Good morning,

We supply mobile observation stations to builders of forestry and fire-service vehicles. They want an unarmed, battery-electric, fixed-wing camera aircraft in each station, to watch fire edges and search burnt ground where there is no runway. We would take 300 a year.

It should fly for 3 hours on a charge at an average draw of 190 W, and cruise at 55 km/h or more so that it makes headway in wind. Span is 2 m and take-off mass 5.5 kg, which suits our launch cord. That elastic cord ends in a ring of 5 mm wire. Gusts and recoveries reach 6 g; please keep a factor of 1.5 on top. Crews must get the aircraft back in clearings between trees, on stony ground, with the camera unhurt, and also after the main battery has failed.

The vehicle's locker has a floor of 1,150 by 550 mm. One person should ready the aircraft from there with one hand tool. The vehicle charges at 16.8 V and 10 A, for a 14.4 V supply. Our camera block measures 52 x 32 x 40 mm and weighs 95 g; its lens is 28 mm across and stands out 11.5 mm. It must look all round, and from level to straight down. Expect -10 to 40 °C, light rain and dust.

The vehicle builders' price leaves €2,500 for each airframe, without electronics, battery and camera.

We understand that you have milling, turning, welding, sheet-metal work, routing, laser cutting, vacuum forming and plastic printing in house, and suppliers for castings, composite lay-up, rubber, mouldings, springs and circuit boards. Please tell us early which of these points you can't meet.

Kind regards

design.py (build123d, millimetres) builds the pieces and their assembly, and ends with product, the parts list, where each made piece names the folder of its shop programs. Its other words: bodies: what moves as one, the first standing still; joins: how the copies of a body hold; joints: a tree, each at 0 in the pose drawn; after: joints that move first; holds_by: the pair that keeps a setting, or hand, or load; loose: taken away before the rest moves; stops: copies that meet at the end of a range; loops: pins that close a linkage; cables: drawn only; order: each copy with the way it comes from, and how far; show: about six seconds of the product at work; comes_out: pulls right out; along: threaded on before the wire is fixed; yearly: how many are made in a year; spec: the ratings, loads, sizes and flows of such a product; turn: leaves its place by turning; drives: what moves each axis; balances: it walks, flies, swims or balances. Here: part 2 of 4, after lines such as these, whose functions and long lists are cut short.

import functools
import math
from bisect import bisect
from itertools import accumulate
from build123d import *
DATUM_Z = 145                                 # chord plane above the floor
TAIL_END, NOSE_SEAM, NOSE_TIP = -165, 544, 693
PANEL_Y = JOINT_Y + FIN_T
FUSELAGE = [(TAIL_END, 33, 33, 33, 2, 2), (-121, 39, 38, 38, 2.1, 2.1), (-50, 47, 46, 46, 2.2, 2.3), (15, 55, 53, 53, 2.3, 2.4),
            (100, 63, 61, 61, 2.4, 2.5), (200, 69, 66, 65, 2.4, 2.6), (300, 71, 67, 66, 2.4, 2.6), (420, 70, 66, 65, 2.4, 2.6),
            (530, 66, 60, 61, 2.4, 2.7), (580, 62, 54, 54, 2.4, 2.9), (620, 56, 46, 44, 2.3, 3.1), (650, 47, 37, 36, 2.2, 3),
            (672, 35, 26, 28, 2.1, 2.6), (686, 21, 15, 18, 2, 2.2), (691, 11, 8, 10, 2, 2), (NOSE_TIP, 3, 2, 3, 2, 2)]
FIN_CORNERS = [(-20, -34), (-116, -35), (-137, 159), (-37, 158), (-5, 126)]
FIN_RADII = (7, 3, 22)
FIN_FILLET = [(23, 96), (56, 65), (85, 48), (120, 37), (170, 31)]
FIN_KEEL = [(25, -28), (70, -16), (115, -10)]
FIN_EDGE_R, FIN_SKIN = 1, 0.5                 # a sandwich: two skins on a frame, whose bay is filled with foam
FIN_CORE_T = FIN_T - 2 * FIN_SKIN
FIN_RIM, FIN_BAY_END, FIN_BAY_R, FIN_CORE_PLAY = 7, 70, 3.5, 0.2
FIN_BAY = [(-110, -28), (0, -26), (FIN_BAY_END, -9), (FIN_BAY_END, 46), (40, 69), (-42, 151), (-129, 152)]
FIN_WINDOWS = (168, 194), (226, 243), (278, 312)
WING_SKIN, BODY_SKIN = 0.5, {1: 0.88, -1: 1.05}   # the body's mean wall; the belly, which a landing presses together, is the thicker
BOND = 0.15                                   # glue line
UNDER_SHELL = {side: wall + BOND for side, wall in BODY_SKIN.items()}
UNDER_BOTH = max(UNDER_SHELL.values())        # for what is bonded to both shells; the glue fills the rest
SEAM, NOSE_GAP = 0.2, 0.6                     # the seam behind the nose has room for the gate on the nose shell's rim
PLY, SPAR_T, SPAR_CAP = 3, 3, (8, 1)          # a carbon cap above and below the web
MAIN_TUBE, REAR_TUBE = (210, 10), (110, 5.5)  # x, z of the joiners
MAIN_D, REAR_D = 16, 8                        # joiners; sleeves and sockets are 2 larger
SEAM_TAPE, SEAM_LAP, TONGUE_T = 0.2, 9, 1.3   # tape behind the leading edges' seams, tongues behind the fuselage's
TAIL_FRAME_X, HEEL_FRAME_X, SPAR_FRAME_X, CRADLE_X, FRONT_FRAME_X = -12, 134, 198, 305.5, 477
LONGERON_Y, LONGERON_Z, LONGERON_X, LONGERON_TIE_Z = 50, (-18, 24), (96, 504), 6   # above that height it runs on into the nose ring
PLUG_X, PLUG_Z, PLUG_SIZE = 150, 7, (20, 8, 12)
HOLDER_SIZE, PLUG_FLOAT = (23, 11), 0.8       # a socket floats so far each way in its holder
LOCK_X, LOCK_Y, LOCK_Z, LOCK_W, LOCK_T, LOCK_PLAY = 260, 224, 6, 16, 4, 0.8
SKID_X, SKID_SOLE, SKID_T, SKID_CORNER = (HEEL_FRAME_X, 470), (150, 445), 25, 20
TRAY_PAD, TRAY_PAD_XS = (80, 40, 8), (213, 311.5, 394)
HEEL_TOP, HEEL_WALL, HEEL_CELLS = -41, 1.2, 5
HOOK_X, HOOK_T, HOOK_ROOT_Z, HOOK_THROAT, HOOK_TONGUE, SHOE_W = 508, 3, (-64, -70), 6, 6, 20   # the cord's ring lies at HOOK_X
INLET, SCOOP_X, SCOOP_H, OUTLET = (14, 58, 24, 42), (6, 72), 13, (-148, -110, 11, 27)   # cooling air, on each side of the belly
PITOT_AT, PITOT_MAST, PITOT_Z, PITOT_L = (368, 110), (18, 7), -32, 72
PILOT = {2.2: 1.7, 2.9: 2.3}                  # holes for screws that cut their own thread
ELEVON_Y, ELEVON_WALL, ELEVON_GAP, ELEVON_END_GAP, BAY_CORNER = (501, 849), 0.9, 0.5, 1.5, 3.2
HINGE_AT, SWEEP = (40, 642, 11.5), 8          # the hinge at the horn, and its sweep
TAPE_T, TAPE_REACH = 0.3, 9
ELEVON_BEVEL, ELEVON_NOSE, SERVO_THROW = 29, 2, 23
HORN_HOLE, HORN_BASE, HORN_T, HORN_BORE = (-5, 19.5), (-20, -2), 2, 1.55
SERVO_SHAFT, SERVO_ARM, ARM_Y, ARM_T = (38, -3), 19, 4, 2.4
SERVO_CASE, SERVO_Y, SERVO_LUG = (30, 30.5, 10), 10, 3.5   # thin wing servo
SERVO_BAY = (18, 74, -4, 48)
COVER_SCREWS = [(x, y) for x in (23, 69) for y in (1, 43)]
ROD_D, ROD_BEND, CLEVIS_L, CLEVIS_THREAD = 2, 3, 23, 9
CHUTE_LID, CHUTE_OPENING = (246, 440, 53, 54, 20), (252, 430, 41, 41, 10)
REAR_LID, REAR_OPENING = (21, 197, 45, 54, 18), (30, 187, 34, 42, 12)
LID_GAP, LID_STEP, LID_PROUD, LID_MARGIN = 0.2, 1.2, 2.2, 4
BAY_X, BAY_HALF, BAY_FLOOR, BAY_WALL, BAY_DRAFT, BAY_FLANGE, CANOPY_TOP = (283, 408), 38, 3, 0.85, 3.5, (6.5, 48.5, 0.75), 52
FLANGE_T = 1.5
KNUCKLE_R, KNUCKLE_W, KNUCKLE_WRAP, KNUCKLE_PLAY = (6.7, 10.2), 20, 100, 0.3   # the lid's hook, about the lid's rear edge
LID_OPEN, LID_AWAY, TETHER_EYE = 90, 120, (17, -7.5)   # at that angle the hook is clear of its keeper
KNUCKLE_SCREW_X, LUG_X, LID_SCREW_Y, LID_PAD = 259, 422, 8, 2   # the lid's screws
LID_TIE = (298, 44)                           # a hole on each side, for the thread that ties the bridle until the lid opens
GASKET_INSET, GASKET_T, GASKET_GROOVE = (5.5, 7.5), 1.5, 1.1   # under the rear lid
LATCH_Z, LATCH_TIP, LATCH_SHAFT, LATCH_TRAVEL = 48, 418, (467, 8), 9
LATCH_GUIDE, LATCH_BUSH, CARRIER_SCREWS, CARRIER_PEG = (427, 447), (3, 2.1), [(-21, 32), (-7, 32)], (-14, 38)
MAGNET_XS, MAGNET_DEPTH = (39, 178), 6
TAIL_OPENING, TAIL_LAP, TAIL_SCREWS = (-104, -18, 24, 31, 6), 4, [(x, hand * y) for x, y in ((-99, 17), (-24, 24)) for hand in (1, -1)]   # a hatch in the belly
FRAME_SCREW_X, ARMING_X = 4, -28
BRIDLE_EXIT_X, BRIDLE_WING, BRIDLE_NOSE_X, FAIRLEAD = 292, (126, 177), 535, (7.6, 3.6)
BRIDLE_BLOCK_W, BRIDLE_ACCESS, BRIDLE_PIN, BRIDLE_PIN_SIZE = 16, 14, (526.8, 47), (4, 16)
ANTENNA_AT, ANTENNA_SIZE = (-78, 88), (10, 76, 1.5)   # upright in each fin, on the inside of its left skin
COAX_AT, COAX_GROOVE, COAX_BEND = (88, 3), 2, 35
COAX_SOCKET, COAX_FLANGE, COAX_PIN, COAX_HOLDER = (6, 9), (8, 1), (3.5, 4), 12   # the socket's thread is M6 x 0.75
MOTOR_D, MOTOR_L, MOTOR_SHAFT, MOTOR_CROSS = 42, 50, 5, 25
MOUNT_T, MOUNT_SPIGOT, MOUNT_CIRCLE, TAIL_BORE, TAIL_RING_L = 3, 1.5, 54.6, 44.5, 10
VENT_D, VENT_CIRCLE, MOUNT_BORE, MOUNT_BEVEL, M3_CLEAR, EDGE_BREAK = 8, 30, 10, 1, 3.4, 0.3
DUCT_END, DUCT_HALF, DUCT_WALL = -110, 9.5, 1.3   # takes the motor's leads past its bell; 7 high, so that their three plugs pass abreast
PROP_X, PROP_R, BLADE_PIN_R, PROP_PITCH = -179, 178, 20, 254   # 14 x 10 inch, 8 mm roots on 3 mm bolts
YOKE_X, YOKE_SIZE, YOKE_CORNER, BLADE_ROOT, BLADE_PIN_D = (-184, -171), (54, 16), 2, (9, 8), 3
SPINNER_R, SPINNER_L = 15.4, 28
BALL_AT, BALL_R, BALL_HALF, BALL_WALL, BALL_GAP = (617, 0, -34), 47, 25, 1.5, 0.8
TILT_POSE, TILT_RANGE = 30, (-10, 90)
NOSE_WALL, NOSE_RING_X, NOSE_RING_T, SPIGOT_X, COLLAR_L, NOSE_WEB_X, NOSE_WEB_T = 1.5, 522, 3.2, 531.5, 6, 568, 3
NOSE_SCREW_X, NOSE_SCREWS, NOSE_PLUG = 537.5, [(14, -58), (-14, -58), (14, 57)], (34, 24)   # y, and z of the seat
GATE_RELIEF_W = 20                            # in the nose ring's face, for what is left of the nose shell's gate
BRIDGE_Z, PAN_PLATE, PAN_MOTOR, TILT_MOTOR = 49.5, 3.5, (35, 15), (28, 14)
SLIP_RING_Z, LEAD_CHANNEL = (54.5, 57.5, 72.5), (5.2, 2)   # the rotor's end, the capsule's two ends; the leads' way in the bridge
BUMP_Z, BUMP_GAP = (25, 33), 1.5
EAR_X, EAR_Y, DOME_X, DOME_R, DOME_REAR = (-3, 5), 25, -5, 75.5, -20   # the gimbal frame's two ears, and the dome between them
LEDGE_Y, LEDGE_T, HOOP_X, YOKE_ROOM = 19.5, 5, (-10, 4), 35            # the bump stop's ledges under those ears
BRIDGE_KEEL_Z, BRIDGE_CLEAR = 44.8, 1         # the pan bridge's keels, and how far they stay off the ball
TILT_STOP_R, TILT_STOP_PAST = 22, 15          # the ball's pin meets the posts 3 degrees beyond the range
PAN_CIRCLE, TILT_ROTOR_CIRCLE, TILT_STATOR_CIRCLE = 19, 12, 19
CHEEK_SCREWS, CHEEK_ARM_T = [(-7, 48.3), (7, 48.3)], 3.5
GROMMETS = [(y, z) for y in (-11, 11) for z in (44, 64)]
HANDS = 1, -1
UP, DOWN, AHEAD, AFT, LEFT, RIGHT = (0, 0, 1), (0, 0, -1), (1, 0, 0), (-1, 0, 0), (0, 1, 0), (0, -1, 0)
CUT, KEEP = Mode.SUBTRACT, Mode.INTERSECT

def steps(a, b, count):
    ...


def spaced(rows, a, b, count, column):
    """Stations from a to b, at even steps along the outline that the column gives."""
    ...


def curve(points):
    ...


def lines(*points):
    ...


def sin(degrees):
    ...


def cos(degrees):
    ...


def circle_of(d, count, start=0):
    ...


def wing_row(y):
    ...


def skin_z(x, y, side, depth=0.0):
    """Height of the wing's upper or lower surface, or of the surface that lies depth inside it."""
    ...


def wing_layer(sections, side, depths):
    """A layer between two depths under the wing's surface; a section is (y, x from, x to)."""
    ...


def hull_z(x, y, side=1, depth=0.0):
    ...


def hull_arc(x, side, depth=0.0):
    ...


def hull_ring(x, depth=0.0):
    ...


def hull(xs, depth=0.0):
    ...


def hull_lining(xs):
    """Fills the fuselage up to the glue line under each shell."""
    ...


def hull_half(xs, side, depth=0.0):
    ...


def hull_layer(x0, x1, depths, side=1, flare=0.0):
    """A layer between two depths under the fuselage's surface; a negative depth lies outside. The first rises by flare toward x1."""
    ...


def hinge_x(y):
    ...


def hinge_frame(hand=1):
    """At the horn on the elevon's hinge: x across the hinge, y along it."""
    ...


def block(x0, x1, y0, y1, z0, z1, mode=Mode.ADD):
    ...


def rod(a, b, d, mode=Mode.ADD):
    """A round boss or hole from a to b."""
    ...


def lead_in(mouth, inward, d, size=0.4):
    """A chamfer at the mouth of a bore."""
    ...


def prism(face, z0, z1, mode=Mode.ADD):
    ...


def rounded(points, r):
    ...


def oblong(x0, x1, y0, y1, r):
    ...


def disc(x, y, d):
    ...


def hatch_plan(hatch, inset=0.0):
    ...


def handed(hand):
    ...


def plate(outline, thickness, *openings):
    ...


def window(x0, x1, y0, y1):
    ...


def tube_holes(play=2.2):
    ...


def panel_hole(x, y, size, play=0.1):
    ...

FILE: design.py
def fairlead(x, z0, z1):
    """A spout that ends flush with the skin, flared so that a bridle leg meets no edge."""
    outer, bore = FAIRLEAD
    rod((x, 0, z0 + 0.5), (x, 0, z1), outer)
    rod((x, 0, z0 - 1), (x, 0, z1), bore, CUT)
    lead_in((x, 0, z1), DOWN, bore, 1.1)
    lead_in((x, 0, z0), UP, bore, 0.8)


def make_bridle_block():
    """Threaded on the rear sleeve. The bridle's leg comes down its spout and is hitched round the sleeve, from the hole in the belly."""
    (x, y), (tx, tz), half, roof = BRIDLE_WING, REAR_TUBE, BRIDLE_BLOCK_W / 2, 13
    top = [(at, skin_z(at, y + half, 1, UNDER_SHELL[1])) for at in steps(tx - 10, x + 7, 4)]
    with BuildPart() as p:
        with BuildSketch(Plane.XZ):
            add(Face(Wire([Edge.make_spline(top), *lines(top[-1], (top[-1][0], 8), (x - 6, -2), (top[0][0], -2), top[0])])))
            add(tube_holes()[1], mode=CUT)
        extrude(amount=half, both=True)
        rod((tx, -2.5, tz), (tx, 2.5, tz), REAR_D + 6.6, CUT)
        block(tx - 7.3, x + 3, -2.5, 2.5, -3, tz, CUT)
        block(tx, x + 3, -2.5, 2.5, tz, roof, CUT)
        fairlead(x, roof, round(skin_z(x, y, 1), 1))
    return p.part


# ================================================================ fins
def fin_outline():
    """The blade, and ahead of it the wing's own section, which is clamped in the joint."""
    _, te, le, *_ = wing_row(PANEL_Y)
    over = lambda side, xs: [(x, skin_z(x, PANEL_Y, side)) for x in xs]
    front = [*FIN_FILLET, *over(1, (225, 260, 290, 312, 326, 334)), (le, 0.5), *over(-1, (334, 322, 300, 260, 210, 160)), *FIN_KEEL[::-1]]
    with BuildSketch() as s:
        with BuildLine():
            Polyline(*FIN_CORNERS)
            ways = [Vector(FIN_CORNERS[i]) - Vector(FIN_CORNERS[j]) for i, j in ((-1, -2), (1, 0))]
            Spline(FIN_CORNERS[-1], *front, FIN_CORNERS[0], tangents=ways)
        make_face()
        for corner, r in zip(FIN_CORNERS[1:-1], FIN_RADII):
            fillet(s.vertices().sort_by_distance(corner)[0], r)
    return s.face()


def fin_openings():
    x0, x1 = PLUG_X - PLUG_SIZE[0] / 2, PLUG_X + PLUG_SIZE[0] / 2
    return [*tube_holes(0.2), oblong(x0 - 1.5, x1 + 1.5, PLUG_Z - 5, PLUG_Z + 5, 2.5), oblong(LOCK_X - 11, LOCK_X + 11, LOCK_Z - 1.5, LOCK_Z + LOCK_T + 1.5, 2.5),
            disc(*COAX_AT, COAX_HOLDER + 0.2)]


def fin_blank():
    with BuildPart() as p:
        prism(fin_outline(), 0, FIN_CORE_T)
        fillet(p.edges().group_by(Axis.Z)[0] + p.edges().group_by(Axis.Z)[-1], FIN_EDGE_R)
    return p.part


def fin_bay(inset=0.0):
    """The room for the blade's core."""
    bay = rounded(FIN_BAY, FIN_BAY_R)
    return Face(bay.outer_wire().offset_2d(-inset)) if inset else bay


def fin_windows():
    """Lighten the frame where it is clamped."""
    corner = lambda x, side: (x, skin_z(x, PANEL_Y, side, FIN_RIM))
    return [rounded([corner(x0, -1), corner(x1, -1), corner(x1, 1), corner(x0, 1)], FIN_BAY_R) for x0, x1 in FIN_WINDOWS]


def antenna_pocket():
    (x, z), (wide, high, _) = ANTENNA_AT, ANTENNA_SIZE
    return oblong(x - wide / 2 - 0.2, x + wide / 2 + 0.2, z - high / 2 - 0.2, z + high / 2 + 0.2, 2.2)


def coax_way():
    """The lead's way, from the plug aft and up to the antenna."""
    (x, z), r = (ANTENNA_AT[0], COAX_AT[1]), COAX_BEND
    return [COAX_AT, (x + r, z), (x + r - r * sin(45), z + r - r * cos(45)), (x, z + r), (x, ANTENNA_AT[1] - ANTENNA_SIZE[1] / 2 + 2)]


def coax_slot():
    a, b, m, c, d = coax_way()
    return Face(Wire([*lines(a, b), Edge.make_three_point_arc(b, m, c), *lines(c, d)]).offset_2d(COAX_GROOVE / 2))


def make_fin():
    """The frame between the two skins."""
    with BuildPart() as p:
        add(fin_blank())
        for opening in (*fin_openings(), *fin_windows(), fin_bay()):
            prism(opening, 0, FIN_CORE_T, CUT)
        prism(coax_slot(), 0, COAX_GROOVE, CUT)
    return p.part


def make_fin_core():
    """Rigid foam, 150 g/l."""
    return plate(fin_bay(FIN_CORE_PLAY), FIN_CORE_T, antenna_pocket(), coax_slot())


def make_fin_skin():
    return plate(fin_blank().faces().filter_by(Plane.XY).sort_by(Axis.Z)[0], FIN_SKIN, *fin_openings())


# ================================================================ elevons and their drives
def elevon_section(y, front, wall=0.0):
    """The front face is bevelled from the hinge down, to give the elevon its throw."""
    te, nose = wing_row(y)[1], hinge_x(y) - front
    while wall and skin_z(te, y, 1, wall) - skin_z(te, y, -1, wall) < 1:
        te += 0.25
    chin = nose - (HINGE_AT[2] - skin_z(nose, y, -1)) * math.tan(math.radians(ELEVON_BEVEL))
    top, bottom = ([Vector(x, y, skin_z(x, y, side, wall)) for x in steps(end, te, 4)] for side, end in ((1, nose), (-1, chin)))
    top = [p - (0, 0, (TAPE_T + 0.1) * (wall > 0 and k < 2)) for k, p in enumerate(top)]   # the wall is thicker under the tape's rebate
    lip = Vector(nose, y, top[0].Z - (0.4 if wall else 2))
    return Wire([curve(top), *lines(top[-1], bottom[-1]), curve(bottom[::-1]), *lines(bottom[0], lip, top[0])])


def hinge_layer(open_top=False):
    """The tape runs from under the wing's skin to a rebate in the elevon's top, where it lies flush. With an open top it is that rebate."""
    more = 0.2 * open_top
    knots = [(TAPE_REACH, WING_SKIN + 0.05), (ELEVON_GAP - 0.2, WING_SKIN + 0.05), (-2.5, 0.02), (-TAPE_REACH - more, 0.02)]
    wires = []
    for y in steps(ELEVON_Y[0] + 7 - more, ELEVON_Y[1] - 7 + more, 12):
        at = lambda s, depth: (hinge_x(y) + s, y, skin_z(hinge_x(y) + s, y, 1, depth))
        wires.append(Wire.make_polygon([at(s, -2 if open_top else d) for s, d in knots] + [at(s, d + TAPE_T + more / 4) for s, d in knots[::-1]]))
    return Solid.make_loft(wires)


HORN_TAB = (-18, -10, -4.5)   # from, to, down to


def elevon(hand):
    """Hollow, with ribs, a solid block under the horn and a rebate for the hinge tape."""
    y0, y1 = ELEVON_Y
    cells = [(y0 + 4, 565), (566, 632), (650, 714), (715, 780), (781, y1 - 4)]
    with BuildPart() as p:
        add(Solid.make_loft([elevon_section(y, ELEVON_GAP) for y in steps(y0, y1, 12)]))
        for a, b in cells:
            add(Solid.make_loft([elevon_section(y, ELEVON_GAP + ELEVON_NOSE, ELEVON_WALL) for y in steps(a, b, 3)]), mode=CUT)
            for y in (a + 8, b - 8):   # the powder runs out here
                z = (skin_z(hinge_x(y) - 8, y, 1) + skin_z(hinge_x(y) - 8, y, -1)) / 2 - 0.4
                rod((hinge_x(y) + 2, y, z), (hinge_x(y) - TAPE_REACH - 5, y, z), 4.2, CUT)
        add(hinge_layer(open_top=True), mode=CUT)
        add(Solid.make_box(HORN_TAB[1] - HORN_TAB[0] + 0.3, HORN_T + 0.3, 10, Plane((HORN_TAB[0] - 0.15, -HORN_T / 2 - 0.15, HORN_TAB[2] - 0.15))).moved(hinge_frame()), mode=CUT)
        for y, way in ((y0, 1), (y1, -1)):   # corners clear the skins' routed radius
            prism(Face(Wire.make_polygon([(hinge_x(y) + 1, y - way), (hinge_x(y) - 4.5, y - way), (hinge_x(y) + 1, y + way * 4.5)])), -10, 20, CUT)
        handed(hand)
    return p.part


def make_left_elevon():
    return elevon(1)


def make_right_elevon():
    return elevon(-1)


def hinge_tape(hand):
    with BuildPart() as p:
        add(hinge_layer())
        handed(hand)
    return p.part


def make_horn():
    """Drawn about the hinge."""
    (x, z), (rear, front), (tab0, tab1, down) = HORN_HOLE, HORN_BASE, HORN_TAB
    foot = lambda at: (at, skin_z(HINGE_AT[0] + at * cos(SWEEP), HINGE_AT[1] + at * sin(SWEEP), 1) - HINGE_AT[2] + BOND)
    with BuildPart() as p:
        with BuildSketch():
            Polygon(foot(rear), foot(tab0), (tab0, down), (tab1, down), foot(tab1), foot(front), (x + 2.6, z), (x - 2.3, z + 1.2), align=None)
            with Locations(HORN_HOLE):
                Circle(2.6)
                Circle(HORN_BORE / 2, mode=CUT)
        extrude(amount=HORN_T)
    return p.part


ARM_TIP = (SERVO_SHAFT[0], SERVO_SHAFT[1] + SERVO_ARM)
ROD_L = math.dist(HORN_HOLE, ARM_TIP)
ROD_SLOPE = math.degrees(math.atan2(HORN_HOLE[1] - ARM_TIP[1], ARM_TIP[0] - HORN_HOLE[0]))
ROD_START, ROD_THREAD, ROD_LEG = CLEVIS_L - CLEVIS_THREAD + 1, 11, ARM_Y + ARM_T + 4


def bent_wire(d, start, corner, end, r):
    with BuildPart() as p:
        with BuildLine() as path:
            FilletPolyline(start, corner, end, radius=r)
        with BuildSketch(Plane(start, z_dir=Vector(corner) - Vector(start))):
            Circle(d / 2)
        sweep(path=path.line)
    return p.part


def make_pushrod():
    """From the clevis pin along x; M2 at the clevis, the leg goes through the servo's arm."""
    return bent_wire(ROD_D, (ROD_START, 0, 0), (ROD_L, 0, 0), (ROD_L, ROD_LEG, 0), ROD_BEND)


def lower_layer(depths):
    """Under the servo, in the hinge's frame."""
    return wing_layer([(y, 40, 125) for y in steps(625, 710, 3)], -1, depths).moved(hinge_frame().inverse())


def bay_level(x, y, depth):
    p = (hinge_frame() * Location((x, y, 0))).position
    return skin_z(p.X, p.Y, -1) + depth - HINGE_AT[2]


SERVO_X = SERVO_SHAFT[0] - 7
SERVO_SCREWS = [(x, SERVO_Y + SERVO_CASE[1] / 2) for x in (SERVO_X - SERVO_LUG, SERVO_X + SERVO_CASE[0] + SERVO_LUG)]
COVER_PROUD = 0.4


def servo_frame(hand):
    """Bonded round the bay inside the lower skin"""
    x0, x1, y0, y1 = SERVO_BAY
    with BuildPart() as p:
        prism(oblong(x0 - 5, x1 + 5, y0 - 5, y1 + 5, 6), -20, -9)
        for x, y in COVER_SCREWS:
            rod((x, y, -20), (x, y, bay_level(x, y, 7)), 6.4)
        add(lower_layer((-12, WING_SKIN + BOND)), mode=CUT)
        prism(oblong(x0 + 10, x1 - 10, y0 + 3, y1 - 3, 2), -20, 0, CUT)
        prism(oblong(x0 + 3, x1 - 3, y0 + 10, y1 - 10, 2), -20, 0, CUT)
        for x, y in COVER_SCREWS:
            rod((x, y, -20), (x, y, 0), PILOT[2.2], CUT)
        handed(hand)
    return p.part


def servo_cover(hand):
    """Closes the bay and carries the servo on two posts"""
    x0, x1, y0, y1 = SERVO_BAY
    with BuildPart() as p:
        prism(oblong(x0 + 0.3, x1 - 0.3, y0 + 0.3, y1 - 0.3, 4.7), -20, 0)
        add(lower_layer((-COVER_PROUD, WING_SKIN + BOND - 0.02)), mode=KEEP)
        for x, y in SERVO_SCREWS:
            rod((x, y, bay_level(x, y, 0.3)), (x, y, SERVO_SHAFT[1] - 1), 5.6)
            rod((x, y, SERVO_SHAFT[1] - 7), (x, y, 0), PILOT[2.2], CUT)
        for x, y in COVER_SCREWS:   # flat pads under the screws' heads
            rod((x, y, bay_level(x, y, -COVER_PROUD - 0.4)), (x, y, bay_level(x, y, 0.2)), 5.6)
            rod((x, y, -20), (x, y, 0), 2.5, CUT)
        rod((SERVO_SHAFT[0] + 14, ARM_Y, -20), (SERVO_SHAFT[0] + 14, ARM_Y, 0), 3, CUT)   # drains what comes in at the arm's slot
        handed(hand)
    return p.part


def make_left_servo_frame():
    return servo_frame(1)


def make_right_servo_frame():
    return servo_frame(-1)


def make_left_servo_cover():
    return servo_cover(1)


def make_right_servo_cover():
    return servo_cover(-1)


# ================================================================ hatches and parachute bay
def lid_skin(lid):
    """A lid's thin margin and its raised, hollow panel."""
    x0, x1 = lid[0] - 2, lid[1] + 2
    with BuildPart() as p:
        add(hull_layer(x0, x1, (-LID_STEP, -LID_GAP)))
        prism(hatch_plan(lid), 20, 80, KEEP)
        add(hull_layer(x0, x1, (-LID_PROUD, -LID_STEP + 0.3)) & Solid.extrude(hatch_plan(lid, LID_MARGIN), (0, 0, 80)))
        add(hull_layer(x0, x1, (-LID_STEP - 0.1, 2)) & Solid.extrude(hatch_plan(lid, 17), (0, 0, 80)), mode=CUT)
    return p.part


def under_lid(plan, x, z):
    """A boss from the level z up into a lid."""
    return Solid.extrude(plan.moved(Location((0, 0, z))), (0, 0, 20)) & hull_half(steps(x - 12, x + 12, 2), 1, -LID_STEP - 0.5)


def lid_seat(x):
    """The flat under the parachute lid where a fitting is screwed on."""
    return round(hull_z(x, 0) - 2, 1)

LUG_SCREWS = [(LUG_X, hand * LID_SCREW_Y) for hand in HANDS]
KNUCKLE_SEAT, LID_PIVOT = lid_seat(KNUCKLE_SCREW_X), (CHUTE_LID[0], 0, round(hull_z(CHUTE_LID[0], 0) + LID_GAP, 1))


def make_parachute_lid():
    """Hooked at the rear and latched at the front; it leaves with the pilot chute. The bridle comes out through a low tunnel on each side."""
    x = BRIDLE_EXIT_X
    roof, tunnel = hull_layer(x - 10, x + 10, (-3.6, -0.5)), hull_layer(x - 10, x + 10, (-2.6, 1))
    with BuildPart() as p:
        add(lid_skin(CHUTE_LID))
        for hand in HANDS:
            add(roof & Solid.extrude(oblong(x - 6, x + 6, *sorted((hand * 34, hand * (CHUTE_LID[2] - 0.1))), 1), (0, 0, 80)))
            add(tunnel & Solid.extrude(window(x - 4.5, x + 4.5, hand * 35.5, hand * 60), (0, 0, 80)), mode=CUT)
            rod((LID_TIE[0], hand * LID_TIE[1], 40), (LID_TIE[0], hand * LID_TIE[1], 80), 2.5, CUT)
        x, half = KNUCKLE_SCREW_X, KNUCKLE_W / 2 + 0.15   # two cheeks keep the hook square
        add(under_lid(oblong(x - 5, x + 6, -half - 2, half + 2, 1), x, KNUCKLE_SEAT - 2))
        block(x - 6, x + 7, -half, half, KNUCKLE_SEAT - 3, KNUCKLE_SEAT, CUT)
        add(under_lid(oblong(LUG_X - 5, LUG_X + 5, -12, 12, 3), LUG_X, lid_seat(LUG_X)))
        for screws, seat, clear, head in (([(x, 0)], KNUCKLE_SEAT, 3.2, 5.9), (LUG_SCREWS, lid_seat(LUG_X), 2.5, 4.6)):
            for x, y in screws:
                rod((x, y, 50), (x, y, 80), clear, CUT)
                rod((x, y, seat + LID_PAD), (x, y, 80), head, CUT)
    return p.part


def magnet_z(x):
    return round(hull_z(x, 0) - MAGNET_DEPTH)


def gasket_band(depths, wider=0.0):
    plan = hatch_plan(REAR_LID, GASKET_INSET[0] - wider) - hatch_plan(REAR_LID, GASKET_INSET[1] + wider)
    return hull_layer(REAR_LID[0], REAR_LID[1], depths) & Solid.extrude(plan, (0, 0, 80))


def make_lid_gasket():
    """Drawn free."""
    with BuildPart() as p:
        add(gasket_band((-GASKET_GROOVE, GASKET_T - GASKET_GROOVE)))
    return p.part


def make_rear_lid():
    """A lip locates it in its opening, and two magnets hold it on its gasket."""
    with BuildPart() as p:
        add(lid_skin(REAR_LID))
        add(gasket_band((-GASKET_GROOVE - 0.02, 1), 0.4), mode=CUT)
        lip = Solid.extrude(hatch_plan(REAR_OPENING, 0.4) - hatch_plan(REAR_OPENING, 1.6), (0, 0, 80))
        add(hull_layer(REAR_LID[0], REAR_LID[1], (-LID_GAP - 0.5, 2.5)) & lip)
        for x in MAGNET_XS:
            add(under_lid(disc(x, 0, 11), x, magnet_z(x)))
            rod((x, 0, magnet_z(x)), (x, 0, magnet_z(x) + 3), 8.2, CUT)
            lead_in((x, 0, magnet_z(x)), UP, 8.2)
    return p.part


def on_spine(x):
    """On top of the fuselage, square to its skin."""
    return Location((x, 0, hull_z(x, 0)), (0, -math.degrees(math.atan(hull_z(x + 0.5, 0) - hull_z(x - 0.5, 0))), 0))


def make_hatch_frame():
    """Bonded under the rear opening, with a shelf for each magnet"""
    x0, x1, rear, front, r = REAR_OPENING
    under = UNDER_SHELL[1]
    with BuildPart() as p:
        prism(hatch_plan((x0 - 8, x1 + 8, rear + 6, front + 6, r + 6)), 20, 80)
        prism(oblong(FRAME_SCREW_X - 6, x0, -6, 6, 5), 20, 80)
        add(hull_layer(FRAME_SCREW_X - 8, x1 + 10, (under, under + FLANGE_T)), mode=KEEP)
        prism(hatch_plan(REAR_OPENING), 20, 80, CUT)
        for x, edge in zip(MAGNET_XS, (x0 - 4, x1 + 4)):
            prism(oblong(min(x - 6, edge - 2), max(x + 6, edge + 2), -6, 6, 2), magnet_z(x) - 4.4, magnet_z(x) - 0.2)
            block(edge - 2, edge + 2, -4, 4, magnet_z(x) - 1, hull_z(edge - 2, 4, 1, under + 0.5))
            rod((x, 0, magnet_z(x) - 3), (x, 0, magnet_z(x)), 8.2, CUT)
            lead_in((x, 0, magnet_z(x) - 0.2), DOWN, 8.2)
        inward = lambda depth: (on_spine(FRAME_SCREW_X) * Location((0, 0, -depth))).position
        rod(inward(under + 0.6), inward(10), 7)
        rod(inward(0), inward(10), PILOT[2.9], CUT)
    return p.part


LATCH_LUG_Z = 40
LATCH_SCREWS = [(LATCH_SHAFT[0] + 5.5 + way * 14, LATCH_SHAFT[1]) for way in (1, -1)]


def bay_room(grow=0.0):
    with BuildPart() as p:
        plan = oblong(BAY_X[0] - grow, BAY_X[1] + grow, -BAY_HALF - grow, BAY_HALF + grow, 12 + grow)
        extrude(plan.moved(Location((0, 0, BAY_FLOOR - grow))), amount=75, taper=-BAY_DRAFT)
        fillet(p.edges().group_by(Axis.Z)[0], 7 + grow)
    return p.part


def bay_flange():
    past, half, _ = BAY_FLANGE
    return BAY_X[0] - past, BAY_X[1] + past, -half, half


def make_bay_liner():
    """The parachute's tub."""
    (x0, x1), under = BAY_X, UNDER_SHELL[1]
    with BuildPart() as p:
        add(bay_room(BAY_WALL))
        add(hull_half(steps(x0 - 12, x1 + 12, 8), 1, under + BAY_WALL / 2), mode=KEEP)
        add(hull_layer(x0 - 12, x1 + 12, (under, under + BAY_FLANGE[2])) & Solid.extrude(window(*bay_flange()), (0, 0, 80)))
        add(bay_room(), mode=CUT)
    return p.part


def hang_from_shell(x0, x1, half):
    """Ends a bracket in a foot that is bonded under the upper shell."""
    under = UNDER_SHELL[1]
    add(hull_half(steps(x0 - 70, x1 + 70, 8), 1, under + FLANGE_T / 2), mode=KEEP)
    add(hull_layer(x0 - 2, x1 + 2, (under, under + FLANGE_T)) & Solid.extrude(oblong(x0, x1, -half, half, 4), (0, 0, 80)))


def make_lid_keeper():
    """A bead under the opening's rear edge, which the lid's hook curls round. Nothing of it stands above the skin."""
    (x, _, z), r, half = LID_PIVOT, KNUCKLE_R[0] - KNUCKLE_PLAY, KNUCKLE_W / 2 + 2
    with BuildPart() as p:
        rod((x, -half, z), (x, half, z), 2 * r)
        hang_from_shell(x - 16, x + 3, half + 6)
    return p.part


def make_latch_bracket():
    """Holds the latch pin's bush close to the lug."""
    x0, (tip, face), right = CHUTE_OPENING[1] + 0.5, LATCH_GUIDE, CARRIER_SCREWS[0][0] - 5
    with BuildPart() as p:
        block(face - 3, face, right, 4, 27, 80)
        for y in (right + 1, 3):
            with BuildSketch(Plane.XZ.offset(-y)):
                Polygon((face - 3, 27), (face - 3, 80), (x0 + 1, 80), (x0 + 1, LATCH_Z), align=None)
            extrude(amount=1, both=True)
        block(x0 + 1, face, -4, 4, LATCH_Z - 4, 80)
        hang_from_shell(x0, face + 6, 30)
        block(tip, x0 + 1, -4, 4, LATCH_Z - 4, LATCH_Z + 5)
        rod((tip, 0, LATCH_Z), (face, 0, LATCH_Z), LATCH_BUSH[0] + 0.1, CUT)
        lead_in((face, 0, LATCH_Z), AFT, LATCH_BUSH[0] + 0.1)
        for y, z in CARRIER_SCREWS:
            rod((face - 8, y, z), (face, y, z), 7)
            rod((face - 8, y, z), (face, y, z), PILOT[2.9], CUT)
        rod((face - 3, *CARRIER_PEG), (face, *CARRIER_PEG), 4.3, CUT)
        lead_in((face, *CARRIER_PEG), AFT, 4.3)
    return p.part


def make_latch_carrier():
    """With nose and battery off, its two screws are reached through the nose ring, and it comes out with the servo and the pin."""
    (sx, sy), face, shelf = LATCH_SHAFT, LATCH_GUIDE[1], LATCH_LUG_Z - 3
    with BuildPart() as p:
        block(face, face + 3, CARRIER_SCREWS[0][0] - 5, sy + 9, 27, LATCH_LUG_Z + 1)
        block(face, sx + 23, sy - 9, sy + 9, shelf, LATCH_LUG_Z)
        with BuildSketch(Plane.XZ.offset(9 - sy)):
            Polygon((face, 27), (face + 3, 27), (sx + 23, shelf), (face, shelf), align=None)
        extrude(amount=-2)
        for x, y in LATCH_SCREWS:
            rod((x, y, shelf - 3), (x, y, LATCH_LUG_Z), 4.6)
            rod((x, y, shelf - 3), (x, y, LATCH_LUG_Z), PILOT[2.2], CUT)
        block(sx - 6.2, sx + 17.2, sy - 6.2, sy + 6.2, 20, LATCH_LUG_Z, CUT)
        rod((face - 2.5, *CARRIER_PEG), (face, *CARRIER_PEG), 4)
        for y, z in CARRIER_SCREWS:
            rod((face, y, z), (face + 3, y, z), 3.3, CUT)
    return p.part


def make_lid_hook():
    """An open knuckle, drawn about the lid's rear edge. It holds that edge down while the lid is shut, and rolls off its keeper as the wind throws the lid back.
    The tether is tied through its eye."""
    (inner, outer), (ex, ez), seat = KNUCKLE_R, TETHER_EYE, KNUCKLE_SEAT - LID_PIVOT[2]
    with BuildPart() as p:
        with BuildSketch(Plane.XZ):
            Circle(outer)
            Polygon((0, 0), (2 * outer * cos(KNUCKLE_WRAP), -2 * outer * sin(KNUCKLE_WRAP)), (2 * outer, -2 * outer), (2 * outer, 0), align=None, mode=KEEP)
            add(window(0, ex + 3.5, -outer - 0.5, seat))
            add(window(0, 2 * outer, seat, outer), mode=CUT)
            Circle(inner, mode=CUT)
            with Locations(TETHER_EYE):
                Circle(1.2, mode=CUT)
        extrude(amount=KNUCKLE_W / 2, both=True)
        rod((KNUCKLE_SCREW_X - LID_PIVOT[0], 0, -outer - 1), (KNUCKLE_SCREW_X - LID_PIVOT[0], 0, seat), PILOT[2.9], CUT)
    return p.part


def make_latch_lug():
    """Hangs under the lid's front edge, drawn about the latch pin"""
    seat = lid_seat(LUG_X) - LATCH_Z
    with BuildPart() as p:
        with BuildSketch(Plane.YZ):
            add(rounded([(-11.5, seat + 4), (-11.5, seat - 6), (-4, -4), (4, -4), (11.5, seat - 6), (11.5, seat + 4)], 3) & window(-20, 20, -20, seat))
            Circle(ROD_D / 2 + 0.25, mode=CUT)
        extrude(amount=3.5, both=True)
        lead_in((3.5, 0, 0), AFT, ROD_D + 0.5, 1)
        for hand in HANDS:
            rod((0, hand * LID_SCREW_Y, seat - 6), (0, hand * LID_SCREW_Y, seat), PILOT[2.2], CUT)
    return p.part


LATCH_LEG_X, LATCH_LEG_H = LATCH_SHAFT[0] - LATCH_TRAVEL / 2, 9
LATCH_SWING = 2 * math.degrees(math.atan2(LATCH_TRAVEL / 2, LATCH_SHAFT[1]))


def make_latch_pin():
    """Its leg runs in the slot of the servo's arm"""
    return bent_wire(ROD_D, (LATCH_TIP - LATCH_LEG_X, 0, 0), (0, 0, 0), (0, 0, LATCH_LEG_H), ROD_BEND)


def tube(outer, inner, length):
    with BuildPart() as p:
        with BuildSketch():
            Circle(outer / 2)
            Circle(inner / 2, mode=CUT)
        extrude(amount=length)
    return p.part


# ================================================================ belly
HOOK_PINS, HOOK_BORE = [(HOOK_X + x, sum(HOOK_ROOT_Z) / 2) for x in (-12, 14)], 3.1


def make_skid():
    """Expanded polypropylene, 45 g/l."""
    top = [(x, hull_z(x, SKID_T / 2, -1)) for x in steps(*SKID_X, 6)]
    corners = [top[-1], (SKID_X[1], top[-1][1] - 3), (SKID_SOLE[1], -DATUM_Z), (SKID_SOLE[0], -DATUM_Z), (SKID_X[0], top[0][1] - 3), top[0]]
    with BuildPart() as p:
        prism(Face(Wire([Edge.make_spline(top), *lines(*corners)])), 0, SKID_T)
        fillet(p.edges().filter_by(Axis.Z).group_by(Axis.Y)[0], SKID_CORNER)
    return p.part


def make_heel_block():
    """Ribs that stand on the belly over the skid's heel, and pass its load to the frames that their ends are bonded to."""
    x0, x1, wall = HEEL_FRAME_X + PLY + 0.1, SPAR_FRAME_X - 0.1, HEEL_WALL
    ribs = steps(wall / 2 - SKID_T, SKID_T - wall / 2, HEEL_CELLS)
    with BuildPart() as p:
        block(x0, x1, -SKID_T, SKID_T, -80, HEEL_TOP)
        add(hull_half(steps(x0 - 5, x1 + 5, 4), -1, UNDER_SHELL[-1]), mode=KEEP)
        for a, b in zip(ribs, ribs[1:]):
            prism(oblong(x0 + wall, x1 - wall, a + wall / 2, b - wall / 2, 1.5), -80, HEEL_TOP, CUT)
    return p.part


def tail_seat(x, y):
    """The level at which the tail cover lies on a boss of its frame."""
    return round(hull_z(x, y, -1) + 1.5, 1)


TAIL_PAD_D, TAIL_PAD_T = 6.4, 4.5


def under_tail(depths, plan):
    return hull_layer(TAIL_OPENING[0] - 2 * TAIL_LAP, TAIL_OPENING[1] + 2 * TAIL_LAP, depths, -1) & Solid.extrude(plan, (0, 0, -80))


def make_tail_hatch_frame():
    """Bonded round the inside of the opening through which the motor's plugs and the controller are reached."""
    under = UNDER_SHELL[-1]
    with BuildPart() as p:
        add(under_tail((under, under + FLANGE_T), hatch_plan(TAIL_OPENING, -TAIL_LAP - 1) - hatch_plan(TAIL_OPENING)))
        for x, y in TAIL_SCREWS:
            out = math.copysign(1, y)
            add(under_tail((under + 0.05, under + 3), window(x - 2.5, x + 2.5, *sorted((y, y + out * 10)))))
            rod((x, y, tail_seat(x, y)), (x, y, tail_seat(x, y) + 7), TAIL_PAD_D)
            rod((x, y, tail_seat(x, y) - 3), (x, y, tail_seat(x, y)), TAIL_PAD_D + 0.6, CUT)
            rod((x, y, tail_seat(x, y)), (x, y, tail_seat(x, y) + 7), PILOT[2.2], CUT)
    return p.part


def make_tail_cover():
    """Laps the edge of the opening under the controller."""
    with BuildPart() as p:
        add(under_tail((-LID_STEP, -LID_GAP), hatch_plan(TAIL_OPENING, -TAIL_LAP)))
        for x, y in TAIL_SCREWS:
            rod((x, y, tail_seat(x, y) - TAIL_PAD_T), (x, y, tail_seat(x, y)), TAIL_PAD_D)
            rod((x, y, -80), (x, y, 0), 2.5, CUT)
    return p.part


def make_tray_pad():
    """Passes the skid's load from the belly to the battery's tray."""
    long, wide, thick = TRAY_PAD
    return plate(oblong(-long / 2, long / 2, -wide / 2, wide / 2, 4), thick)


def make_hook_shoe():
    """Bonded to the belly under the front frame and the nose ring."""
    x0, x1, (top, sole) = HOOK_X - 32, HOOK_X + 28, HOOK_ROOT_Z
    with BuildPart() as p:
        with BuildSketch(Plane.XZ):
            add(rounded([(x0, -55), (x0, top - 1), (x0 + 10, sole - 0.2), (x1 - 6, sole - 0.2), (x1, top + 1), (x1, -55)], 1.5))
        extrude(amount=SHOE_W / 2, both=True)
        add(hull_half(steps(x0 - 5, x1 + 5, 6), -1, -BOND), mode=CUT)
        block(HOOK_X - 18.2, HOOK_X + 21.2, -HOOK_T / 2 - 0.1, HOOK_T / 2 + 0.1, -80, -55, CUT)
        for x, z in HOOK_PINS:
            rod((x, -20, z), (x, 20, z), HOOK_BORE, CUT)
    return p.part


def make_launch_hook():
    """Open to the rear, so that the cord's ring drops off. A cord 15 degrees under the fuselage's axis pulls through the centre of mass."""
    x, (top, root) = HOOK_X, HOOK_ROOT_Z
    lip, sole = root - HOOK_THROAT, root - HOOK_THROAT - HOOK_TONGUE
    outline = rounded([(x - 18, top), (x + 21, top), (x + 21, root), (x + 10, sole), (x - 8, sole), (x - 18, lip - 3), (x - 18, lip), (x, lip), (x, root), (x - 18, root)], 1)
    return plate(outline, HOOK_T, disc(x, root - HOOK_THROAT / 2, HOOK_THROAT), *(disc(*at, HOOK_BORE) for at in HOOK_PINS))


def scoop(hand):
    """Faces the wind over an inlet; its walls are bonded to the belly. The outer one, which meets the belly at a slant, ends in a land."""
    (x0, x1), (_, _, y0, y1), wall, side, land = SCOOP_X, INLET, 1.2, 2.5, 1.8
    with BuildPart() as p:
        add(hull_layer(x0, x1, (-BOND - wall, -BOND), -1, SCOOP_H))
        block(x0 - 1, x1 + 1, y0 - side, y1 + side, -90, -10, KEEP)
        chamfer(p.faces().sort_by(Axis.Y)[-1].edges().filter_by(lambda e: e.length > 50).sort_by(Axis.Z)[-1], land)
        add(hull_layer(x0, x1 + 0.5, (-BOND + 0.1, 3), -1, SCOOP_H) & Solid.extrude(window(x0 + 4, x1 + 2, y0, y1), (0, 0, -90)), mode=CUT)
        handed(hand)
    return p.part


def make_left_scoop():
    return scoop(1)


def make_right_scoop():
    return scoop(-1)


PITOT_TOP = -2


def make_pitot_base():
    """Bonded over the slot inside the left centre wing; the probe is plugged into it from below."""
    (x, y), (long, wide) = PITOT_AT, PITOT_MAST
    with BuildPart() as p:
        prism(oblong(x - long / 2 - 4, x + long / 2 + 4, y - wide / 2 - 3, y + wide / 2 + 3, 6), -20, PITOT_TOP)
        add(wing_layer([(at, x - 16, x + 16) for at in steps(y - 9, y + 9, 3)], -1, (-9, UNDER_SHELL[-1])), mode=CUT)
        prism(oblong(x - long / 2, x + long / 2, y - wide / 2, y + wide / 2, 3), -20, PITOT_TOP, CUT)
    return p.part


# ================================================================ drive
def seam_tongues(x0, x1):
    """Two strips that lap both shells behind their seam."""
    under, xs = UNDER_BOTH, steps(x0 - 1, x1 + 1, 6)
    band = Solid.make_box(x1 - x0, 160, 2 * SEAM_LAP, Plane((x0, -80, -SEAM_LAP)))
    return (hull(xs, under + 0.15) & band).cut(hull(xs, under + TONGUE_T)).solids()


def make_tail_ring():
    """Bonded into the tail."""
    front, under = TAIL_END + TAIL_RING_L, UNDER_BOTH
    below = lambda x0, x1, half: Solid.make_box(x1 - x0, 2 * half, 40, Plane((x0, -half, -50)))
    roof = Solid.make_cylinder(TAIL_BORE / 2 + DUCT_WALL, DUCT_END - front, Plane((front, 0, 0), z_dir=AHEAD))
    duct = below(front - 1, DUCT_END, DUCT_HALF + DUCT_WALL).cut(below(front - 2, DUCT_END + 1, DUCT_HALF).cut(roof))
    with BuildPart() as p:
        add(hull_lining(steps(TAIL_END, front, 2)))
        add(seam_tongues(front - 1, TAIL_FRAME_X - 0.2))
        add(below(TAIL_END - 1, front + 1, DUCT_HALF) & hull(steps(TAIL_END - 2, front + 2, 2), under + DUCT_WALL), mode=CUT)
        add(duct & hull(steps(front - 2, DUCT_END + 1, 3), under + 0.03))
        rod((TAIL_END, 0, 0), (DUCT_END, 0, 0), TAIL_BORE, CUT)
        lead_in((TAIL_END, 0, 0), AHEAD, TAIL_BORE)
        for y, z in circle_of(MOUNT_CIRCLE, 4, 45):
            rod((TAIL_END, y, z), (TAIL_END + 7, y, z), 4, CUT)
    return p.part


MOUNT_R, SPIGOT_R = FUSELAGE[0][1], TAIL_BORE / 2 - 0.2


def make_motor_mount():
    """Closes the tail."""
    with BuildPart() as p:
        with BuildSketch(Plane.XZ):
            Polygon((0, -MOUNT_T), (MOUNT_R - MOUNT_BEVEL, -MOUNT_T), (MOUNT_R, MOUNT_BEVEL - MOUNT_T), (MOUNT_R, 0), (SPIGOT_R, 0),
                    (SPIGOT_R, MOUNT_SPIGOT - EDGE_BREAK), (SPIGOT_R - EDGE_BREAK, MOUNT_SPIGOT), (0, MOUNT_SPIGOT), align=None)
        revolve(axis=Axis.Z)
        with Locations((0, 0, MOUNT_SPIGOT)):
            Hole(MOUNT_BORE / 2)
            with PolarLocations(MOTOR_CROSS / 2, 4):
                Hole(M3_CLEAR / 2)
            with PolarLocations(MOUNT_CIRCLE / 2, 4, 45):
                Hole(M3_CLEAR / 2)
            with PolarLocations(VENT_CIRCLE / 2, 4, 45):
                Hole(VENT_D / 2)
    return p.part


YOKE_T, YOKE_PIN_Z = YOKE_X[1] - YOKE_X[0], YOKE_X[0] - PROP_X
YOKE_SLOT_W, YOKE_SLOT_FROM, YOKE_SLOT_DEPTH = BLADE_ROOT[1] + 0.1, 10.5, PROP_X - YOKE_X[0] + BLADE_ROOT[0] / 2 + 0.1


def make_propeller_yoke():
    """z points aft from its rear face, x along the blades. A set screw on the shaft's flat carries the torque."""
    long, wide = YOKE_SIZE
    with BuildPart() as p:
        with BuildSketch():
            RectangleRounded(long, wide, YOKE_CORNER)
        extrude(amount=-YOKE_T)
        for way in (1, -1):
            with BuildSketch():
                with Locations((way * (YOKE_SLOT_FROM + 15), 0)):
                    SlotOverall(30, YOKE_SLOT_W)
            extrude(amount=-YOKE_SLOT_DEPTH, mode=CUT)
            rod((way * BLADE_PIN_R, -wide, YOKE_PIN_Z), (way * BLADE_PIN_R, wide, YOKE_PIN_Z), BLADE_PIN_D, CUT)
            lead_in((way * BLADE_PIN_R, wide / 2, YOKE_PIN_Z), RIGHT, BLADE_PIN_D, EDGE_BREAK)
        rod((0, 0, 0), (0, 0, -YOKE_T), MOTOR_SHAFT, CUT)
        lead_in((0, 0, -YOKE_T), UP, MOTOR_SHAFT, EDGE_BREAK)
        rod((0, 0, -YOKE_T / 2), (0, wide, -YOKE_T / 2), 4, CUT)
    return p.part


SPINNER_THREAD, SPINNER_HOLE = 11, 14
TOMMY_AT, TOMMY_SLOPE, TOMMY_D, TOMMY_DEPTH = (11.5, 18), 30, 2.5, 7   # radius and height on the ogive


def spinner_profile():
    """Radius and height: a short cylinder that the folded blades rest on, then an ogive."""
    return [(SPINNER_R - EDGE_BREAK, 0), (SPINNER_R, EDGE_BREAK), (SPINNER_R, 4), TOMMY_AT, (2.5, SPINNER_L)]


def tommy_holes():
    """Mouth and direction of two blind holes, each square to the ogive."""
    r, z = TOMMY_AT
    return [(Vector(0, hand * r, z), Vector(0, -hand * cos(TOMMY_SLOPE), -sin(TOMMY_SLOPE))) for hand in HANDS]


def make_spinner():
    """It is the shaft's M5 nut; a tommy bar tightens it."""
    a, b, c, m, tip = spinner_profile()
    with BuildPart() as p:
        with BuildSketch(Plane.XZ):
            with BuildLine():
                Polyline(tip, (0, SPINNER_L), (0, 0), a, b, c)
                ThreePointArc(c, m, tip)
            make_face()
        revolve(axis=Axis.Z)
        rod((0, 0, 0), (0, 0, SPINNER_THREAD), MOTOR_SHAFT, CUT)
        rod((0, 0, 0), (0, 0, SPINNER_HOLE), 4.2, CUT)
        for mouth, inward in tommy_holes():
            rod(mouth - inward, mouth + inward * TOMMY_DEPTH, TOMMY_D, CUT)
            add(Solid.make_cone(TOMMY_D / 2, 0, 0.3 * TOMMY_D, Plane(mouth + inward * TOMMY_DEPTH, z_dir=inward)), mode=CUT)
    return p.part


# ================================================================ nose
def ring_section(x, depth):
    return Face(hull_ring(NOSE_SEAM, depth)).moved(Location((x - NOSE_SEAM, 0, 0)))


def make_nose_ring():
    """Bonded into the body's front end and onto both longerons."""
    (y, z), (px, pz), (d, long), under, rear = NOSE_PLUG, BRIDLE_PIN, BRIDLE_PIN_SIZE, UNDER_BOTH, NOSE_RING_X - 58
    room = Solid.extrude(ring_section(NOSE_RING_X + 1, NOSE_RING_T - 0.5), (SPIGOT_X - NOSE_RING_X - 1.5, 0, 0))
    with BuildPart() as p:
        add(hull(steps(NOSE_RING_X, NOSE_SEAM, 3), under))
        extrude(ring_section(NOSE_RING_X + 2.5, NOSE_RING_T), amount=30, dir=(1, 0, 0), mode=CUT)
        add(Solid.extrude(ring_section(NOSE_RING_X - 1, NOSE_RING_T + 0.01), (4, 0, 0)) & Solid.make_box(10, 200, 100, Plane((NOSE_RING_X - 2, -100, LONGERON_TIE_Z - 104))), mode=CUT)
        add(seam_tongues(rear, NOSE_RING_X + 1))
        add(hull_layer(rear - 1, NOSE_RING_X + 2, (under + 0.03, under + FLANGE_T)) & Solid.extrude(oblong(rear, NOSE_RING_X + 1, -20, 20, 0.5), (0, 0, 80)))
        add(room & Solid.make_box(20, 160, 2.5, Plane((NOSE_RING_X, -80, 38))))   # a beam, and on it the cheeks of the bridle's pin
        add(room & Solid.make_box(20, long, 30, Plane((NOSE_RING_X, -long / 2, 39))))
        block(NOSE_RING_X - 1, SPIGOT_X, -3, 3, pz - 5.5, pz + 7, CUT)
        rod((px, -long / 2, pz), (px, long / 2, pz), d + 0.1, CUT)
        lead_in((px, long / 2, pz), RIGHT, d + 0.1, 0.2)
        with BuildSketch(Plane.YZ.offset(NOSE_RING_X)):
            add([oblong(-44, y - 15, 10, 38, 6), panel_hole(y, z, HOLDER_SIZE)])
            add([window(*sorted((hand * (LONGERON_Y - 0.1), hand * (LONGERON_Y + PLY + 0.1))), LONGERON_TIE_Z - 0.1, LONGERON_Z[1] + 0.1) for hand in HANDS])
        extrude(amount=2.5, mode=CUT)
        block(NOSE_SEAM - NOSE_GAP, NOSE_SEAM + 1, -GATE_RELIEF_W / 2, GATE_RELIEF_W / 2, 45, 70, CUT)
        fairlead(BRIDLE_NOSE_X, round(hull_z(NOSE_SEAM, 0, 1, NOSE_RING_T), 1), round(hull_z(BRIDLE_NOSE_X, 0), 1))
        for y, z in NOSE_SCREWS:
            rod((NOSE_SCREW_X, y, 0.8 * z), (NOSE_SCREW_X, y, z), M3_CLEAR, CUT)
            rod((NOSE_SCREW_X, y, z), (NOSE_SCREW_X, y, 1.2 * z), 6.4, CUT)
    return p.part


CONTROLLER_AT = (-36, 12)


def nose_screw_way(z):
    return UP if z > 0 else DOWN


def nose_insert(y, z, depth=0.0):
    """The mouth of the insert under a nose screw, or a point so far below it."""
    side = nose_screw_way(z)[2]
    return NOSE_SCREW_X, y, round(hull_z(NOSE_SEAM, abs(y) + 2, side, NOSE_RING_T + 0.3), 1) - side * (0.5 + depth)


def nose_outside():
    return hull(spaced(FUSELAGE, NOSE_SEAM, NOSE_TIP, 24, 1))


def nose_inside():
    return hull(spaced(FUSELAGE, NOSE_SEAM - 1, NOSE_TIP - NOSE_WALL, 24, 1), NOSE_WALL)


def ball_opening():
    """The room in which the ball turns, with 1 degree of draft."""
    (x, _, z), r, deep = BALL_AT, BALL_R + 2, 70
    return Solid.make_cone(r, r + deep * math.tan(math.radians(1)), deep, Plane((x, 0, z + 22), z_dir=DOWN))


def make_nose_shell():
    with BuildPart() as p:
        add(nose_outside())
        add(nose_inside(), mode=CUT)
        add(ball_opening(), mode=CUT)
    return p.part


def make_nose_collar():
    """Bonded into the nose shell."""
    (y, z), spigot, seat = NOSE_PLUG, NOSE_RING_T + 0.3, NOSE_SEAM + SEAM
    with BuildPart() as p:
        add(hull(steps(seat, seat + COLLAR_L, 2), NOSE_WALL + BOND))
        add(Solid.make_loft([ring_section(x, spigot + less).outer_wire() for x, less in ((SPIGOT_X, 0.5), (SPIGOT_X + 1, 0), (seat + 1, 0))], ruled=True))
        extrude(ring_section(SPIGOT_X, spigot + NOSE_WALL), amount=seat + COLLAR_L - SPIGOT_X, dir=(1, 0, 0), mode=CUT)
        block(SPIGOT_X, BRIDLE_NOSE_X + 5, -6, 6, 40, 58, CUT)
        add(Solid.extrude(ring_section(SPIGOT_X, spigot + 1), (3, 0, 0)) & Solid.make_box(3, 60, 60, Plane((SPIGOT_X, y - 14, z - 8))))
        block(SPIGOT_X, SPIGOT_X + 3, y - PLUG_SIZE[0] / 2 - 0.1, y + PLUG_SIZE[0] / 2 + 0.1, z - PLUG_SIZE[1] / 2 - 0.1, z + PLUG_SIZE[1] / 2 + 0.1, CUT)
        for at in NOSE_SCREWS:
            rod(nose_insert(*at), nose_insert(*at, 6.5), 9)
            rod(nose_insert(*at, -10), nose_insert(*at, 6.5), 4, CUT)
    return p.part


def make_nose_frame():
    """Bonded into the nose shell."""
    arch = [Vector(p.Y, p.Z) for p in hull_arc(NOSE_WEB_X + NOSE_WEB_T, 1, NOSE_WALL + BOND)]
    outline = Face(Wire([curve(arch), *lines(arch[-1], arch[-1] + (1, -8), arch[0] - (1, 8), arch[0])]))
    return plate(outline, NOSE_WEB_T, *(disc(y, BALL_AT[2] + z, 6) for y, z in GROMMETS), disc(0, 43, 9), disc(38, 12, 24))


def make_bump_stop():
    """Bonded into the nose shell. A knock from below lifts the ball into its seat, before it can load the motors.
    In a landing the gimbal sinks until its ears lie on the two ledges, which spares its frame and the grommets."""
    (x, _, z), (low, high), rear, under = BALL_AT, BUMP_Z, NOSE_WEB_X + NOSE_WEB_T + 0.1, NOSE_WALL + BOND
    ball = lambda r: Solid.make_sphere(r).moved(Location(BALL_AT))
    slab = lambda x0, x1, z0, z1: Solid.make_box(x1 - x0, 160, z1 - z0, Plane((x0, -80, z + z0)))
    xs = steps(rear - 1, x + BALL_R + 2, 10)
    ledge, ear_room, top = PAN_TOP - BUMP_GAP, EAR_Y + 2.5, 90
    outline = [(YOKE_ROOM, low), (YOKE_ROOM, BRIDGE_TOP + 0.5), (LEDGE_Y, ledge - 5), (LEDGE_Y, ledge), (ear_room, ledge), (ear_room, top), (top, top), (top, low)]
    brackets = [Solid.extrude(Plane.YZ.offset(x + EAR_X[0]) * rounded([(hand * y, z + h) for y, h in outline], 2), (LEDGE_T, 0, 0)) for hand in HANDS]
    with BuildPart() as p:
        add(slab(rear, x + BALL_R, low, high))
        add(slab(x + HOOP_X[0], x + HOOP_X[1], high, top))   # a hoop under the shell's roof joins the ledges' brackets
        add(hull(xs, under), mode=KEEP)
        add((hull(xs, under + 1.5) & slab(rear, x + BALL_R, high, top)).cut(*brackets), mode=CUT)
        add((hull(xs, under + 1.5) & slab(rear + 1.5, x + BALL_R - 1.5, low - 1, high - 1.5)).cut(ball(BALL_R + BUMP_GAP + 2.5)), mode=CUT)
        add(ball(BALL_R + BUMP_GAP), mode=CUT)
        block(rear - 1, x, -19, 19, z, 10, CUT)   # the gimbal's frame comes up through here
    return p.part

# The gimbal's pieces are drawn about the ball's centre.
BRIDGE_TOP = BRIDGE_Z + 3
PAN_TOP = BRIDGE_TOP + PAN_MOTOR[1]
GIMBAL_BACK, CHEEK_Y = NOSE_WEB_X + NOSE_WEB_T + 2 - BALL_AT[0], BALL_HALF + BALL_GAP
TILT_SEAT = BALL_HALF + TILT_MOTOR[1]
BEARING_Y, BEARING_SEAT, TRUNNION_D = (27, 32), 21.03, 11.97   # bearing 6801, bonded on its trunnion


def make_gimbal_frame():
    """Hangs on four grommets and carries the pan motor and the slip ring. Its ears stand over the bump stop's ledges."""
    r, back = PAN_MOTOR[0] / 2 - 0.5, GIMBAL_BACK
    plan, top = [(DOME_REAR, r), (EAR_X[0], r), (EAR_X[0], EAR_Y), (EAR_X[1], EAR_Y), (r, r / 2)], DOME_R
    with BuildPart() as p:
        prism(rounded([*plan, *((x, -y) for x, y in plan[::-1])], 2), PAN_TOP, top)
        add(Solid.make_sphere(DOME_R).rotate(Axis.Y, 90).moved(Location((DOME_X, 0, 0))), mode=KEEP)
        block(back, 0, -r, r, PAN_TOP, PAN_TOP + PAN_PLATE)
        block(back, back + 3, -r, r, 39, PAN_TOP)
        for hand in HANDS:
            with BuildSketch(Plane.XZ.offset(-hand * (r - 1))):
                Polygon((back + 3, 52), (-19, PAN_TOP), (back + 3, PAN_TOP), align=None)
            extrude(amount=1, both=True)
        for y, z in GROMMETS:
            rod((back, y, z), (back + 9, y, z), 7.4)
            rod((back, y, z), (back + 9, y, z), PILOT[2.9], CUT)
        rod((0, 0, PAN_TOP), (0, 0, top), 12.8, CUT)
        lead_in((0, 0, top), DOWN, 12.8, 1.3)
        for x, y in circle_of(PAN_CIRCLE, 3, 60):
            rod((x, y, PAN_TOP), (x, y, top), 2.4, CUT)
        with BuildSketch(Plane.XY.offset(top)):   # the screws' heads lie in notches of the bore
            with PolarLocations(PAN_CIRCLE / 4, 3, 60):
                SlotCenterToCenter(PAN_CIRCLE / 2, 4.4)
        extrude(amount=PAN_TOP + PAN_PLATE - top, mode=CUT)
        prism(oblong(-32, -21, -5, 5, 3), PAN_TOP, PAN_TOP + PAN_PLATE, CUT)
    return p.part


def make_pan_bridge():
    """Screwed under the pan motor."""
    with BuildPart() as p:
        rod((0, 0, BRIDGE_Z), (0, 0, BRIDGE_TOP), PAN_MOTOR[0] - 5)
        block(-11, 11, -CHEEK_Y, CHEEK_Y, BRIDGE_Z, BRIDGE_TOP)
        for x, z in CHEEK_SCREWS:
            block(x - 4, x + 4, -CHEEK_Y, CHEEK_Y, BRIDGE_KEEL_Z, BRIDGE_Z)
            for hand in HANDS:
                rod((x, hand * 18, z), (x, hand * CHEEK_Y, z), PILOT[2.2], CUT)
        sphere(BALL_R + BRIDGE_CLEAR, CUT)
        (end, capsule, _), (wide, deep) = SLIP_RING_Z, LEAD_CHANNEL   # a collar turns the slip ring; its leads bend into a channel under the motor
        rod((0, 0, BRIDGE_TOP), (0, 0, capsule - 0.3), 10)
        rod((0, 0, end), (0, 0, capsule), 5.15, CUT)
        lead_in((0, 0, capsule - 0.3), DOWN, 5.15)
        block(-wide / 2, wide / 2, -CHEEK_Y, CHEEK_Y, BRIDGE_TOP - deep, end + 0.2, CUT)
        for x, y in circle_of(PAN_CIRCLE, 4, 45):
            rod((x, y, BRIDGE_Z), (x, y, BRIDGE_TOP), 2.4, CUT)
            rod((x, y, BRIDGE_KEEL_Z), (x, y, BRIDGE_Z), 4.4, CUT)
    return p.part


def sphere(r, mode=Mode.ADD):
    add(Solid.make_sphere(r).rotate(Axis.X, 90), mode=mode)


def cheek(hand):
    """A cap of the ball on an arm: the left one holds the tilt motor and its stops. The right one slides onto the bearing, and draws off it to open the ball."""
    with BuildPart() as p:
        rod((0, CHEEK_Y + 0.7 if hand < 0 else TILT_SEAT, 0), (0, BALL_R, 0), 27)
        for a in (TILT_RANGE[0] - TILT_STOP_PAST, TILT_RANGE[1] + TILT_STOP_PAST) if hand > 0 else ():
            x, z = TILT_STOP_R * cos(a), -TILT_STOP_R * sin(a)
            rod((x, CHEEK_Y + 0.2, z), (x, BALL_R, z), 5)
        sphere(BALL_R - BALL_WALL / 2, KEEP)
        add(Solid.make_sphere(BALL_R).rotate(Axis.X, 90) - Solid.make_sphere(BALL_R - BALL_WALL).rotate(Axis.X, 90))
        split(bisect_by=Plane.XZ.offset(-CHEEK_Y), keep=Keep.BOTTOM)
        with BuildSketch(Plane.XZ.offset(-CHEEK_Y)):
            add(oblong(-11, 11, 34, BRIDGE_TOP, 2))
        extrude(amount=-CHEEK_ARM_T)
        block(-2.5, 2.5, CHEEK_Y, CHEEK_Y + 2.3, 30, BRIDGE_TOP, CUT)   # the leads come down this groove
        for x, z in CHEEK_SCREWS:
            rod((x, CHEEK_Y, z), (x, CHEEK_Y + CHEEK_ARM_T, z), 2.5, CUT)
        if hand > 0:
            for x, z in circle_of(TILT_STATOR_CIRCLE, 3, 30):
                rod((x, TILT_SEAT, z), (x, BALL_R, z), 2.4, CUT)
                rod((x, TILT_SEAT + 3, z), (x, BALL_R, z), 4.4, CUT)
        else:
            rod((0, CHEEK_Y, 0), (0, BEARING_Y[1], 0), BEARING_SEAT, CUT)
            lead_in((0, CHEEK_Y + 0.7, 0), LEFT, BEARING_SEAT)
            rod((0, CHEEK_Y, 0), (0, 43, 0), 18.5, CUT)
            block(-2.5, 2.5, BEARING_Y[1] + 1.5, 41, 0, 15, CUT)
        handed(hand)
    return p.part


def make_motor_cheek():
    return cheek(1)


def make_bearing_cheek():
    return cheek(-1)
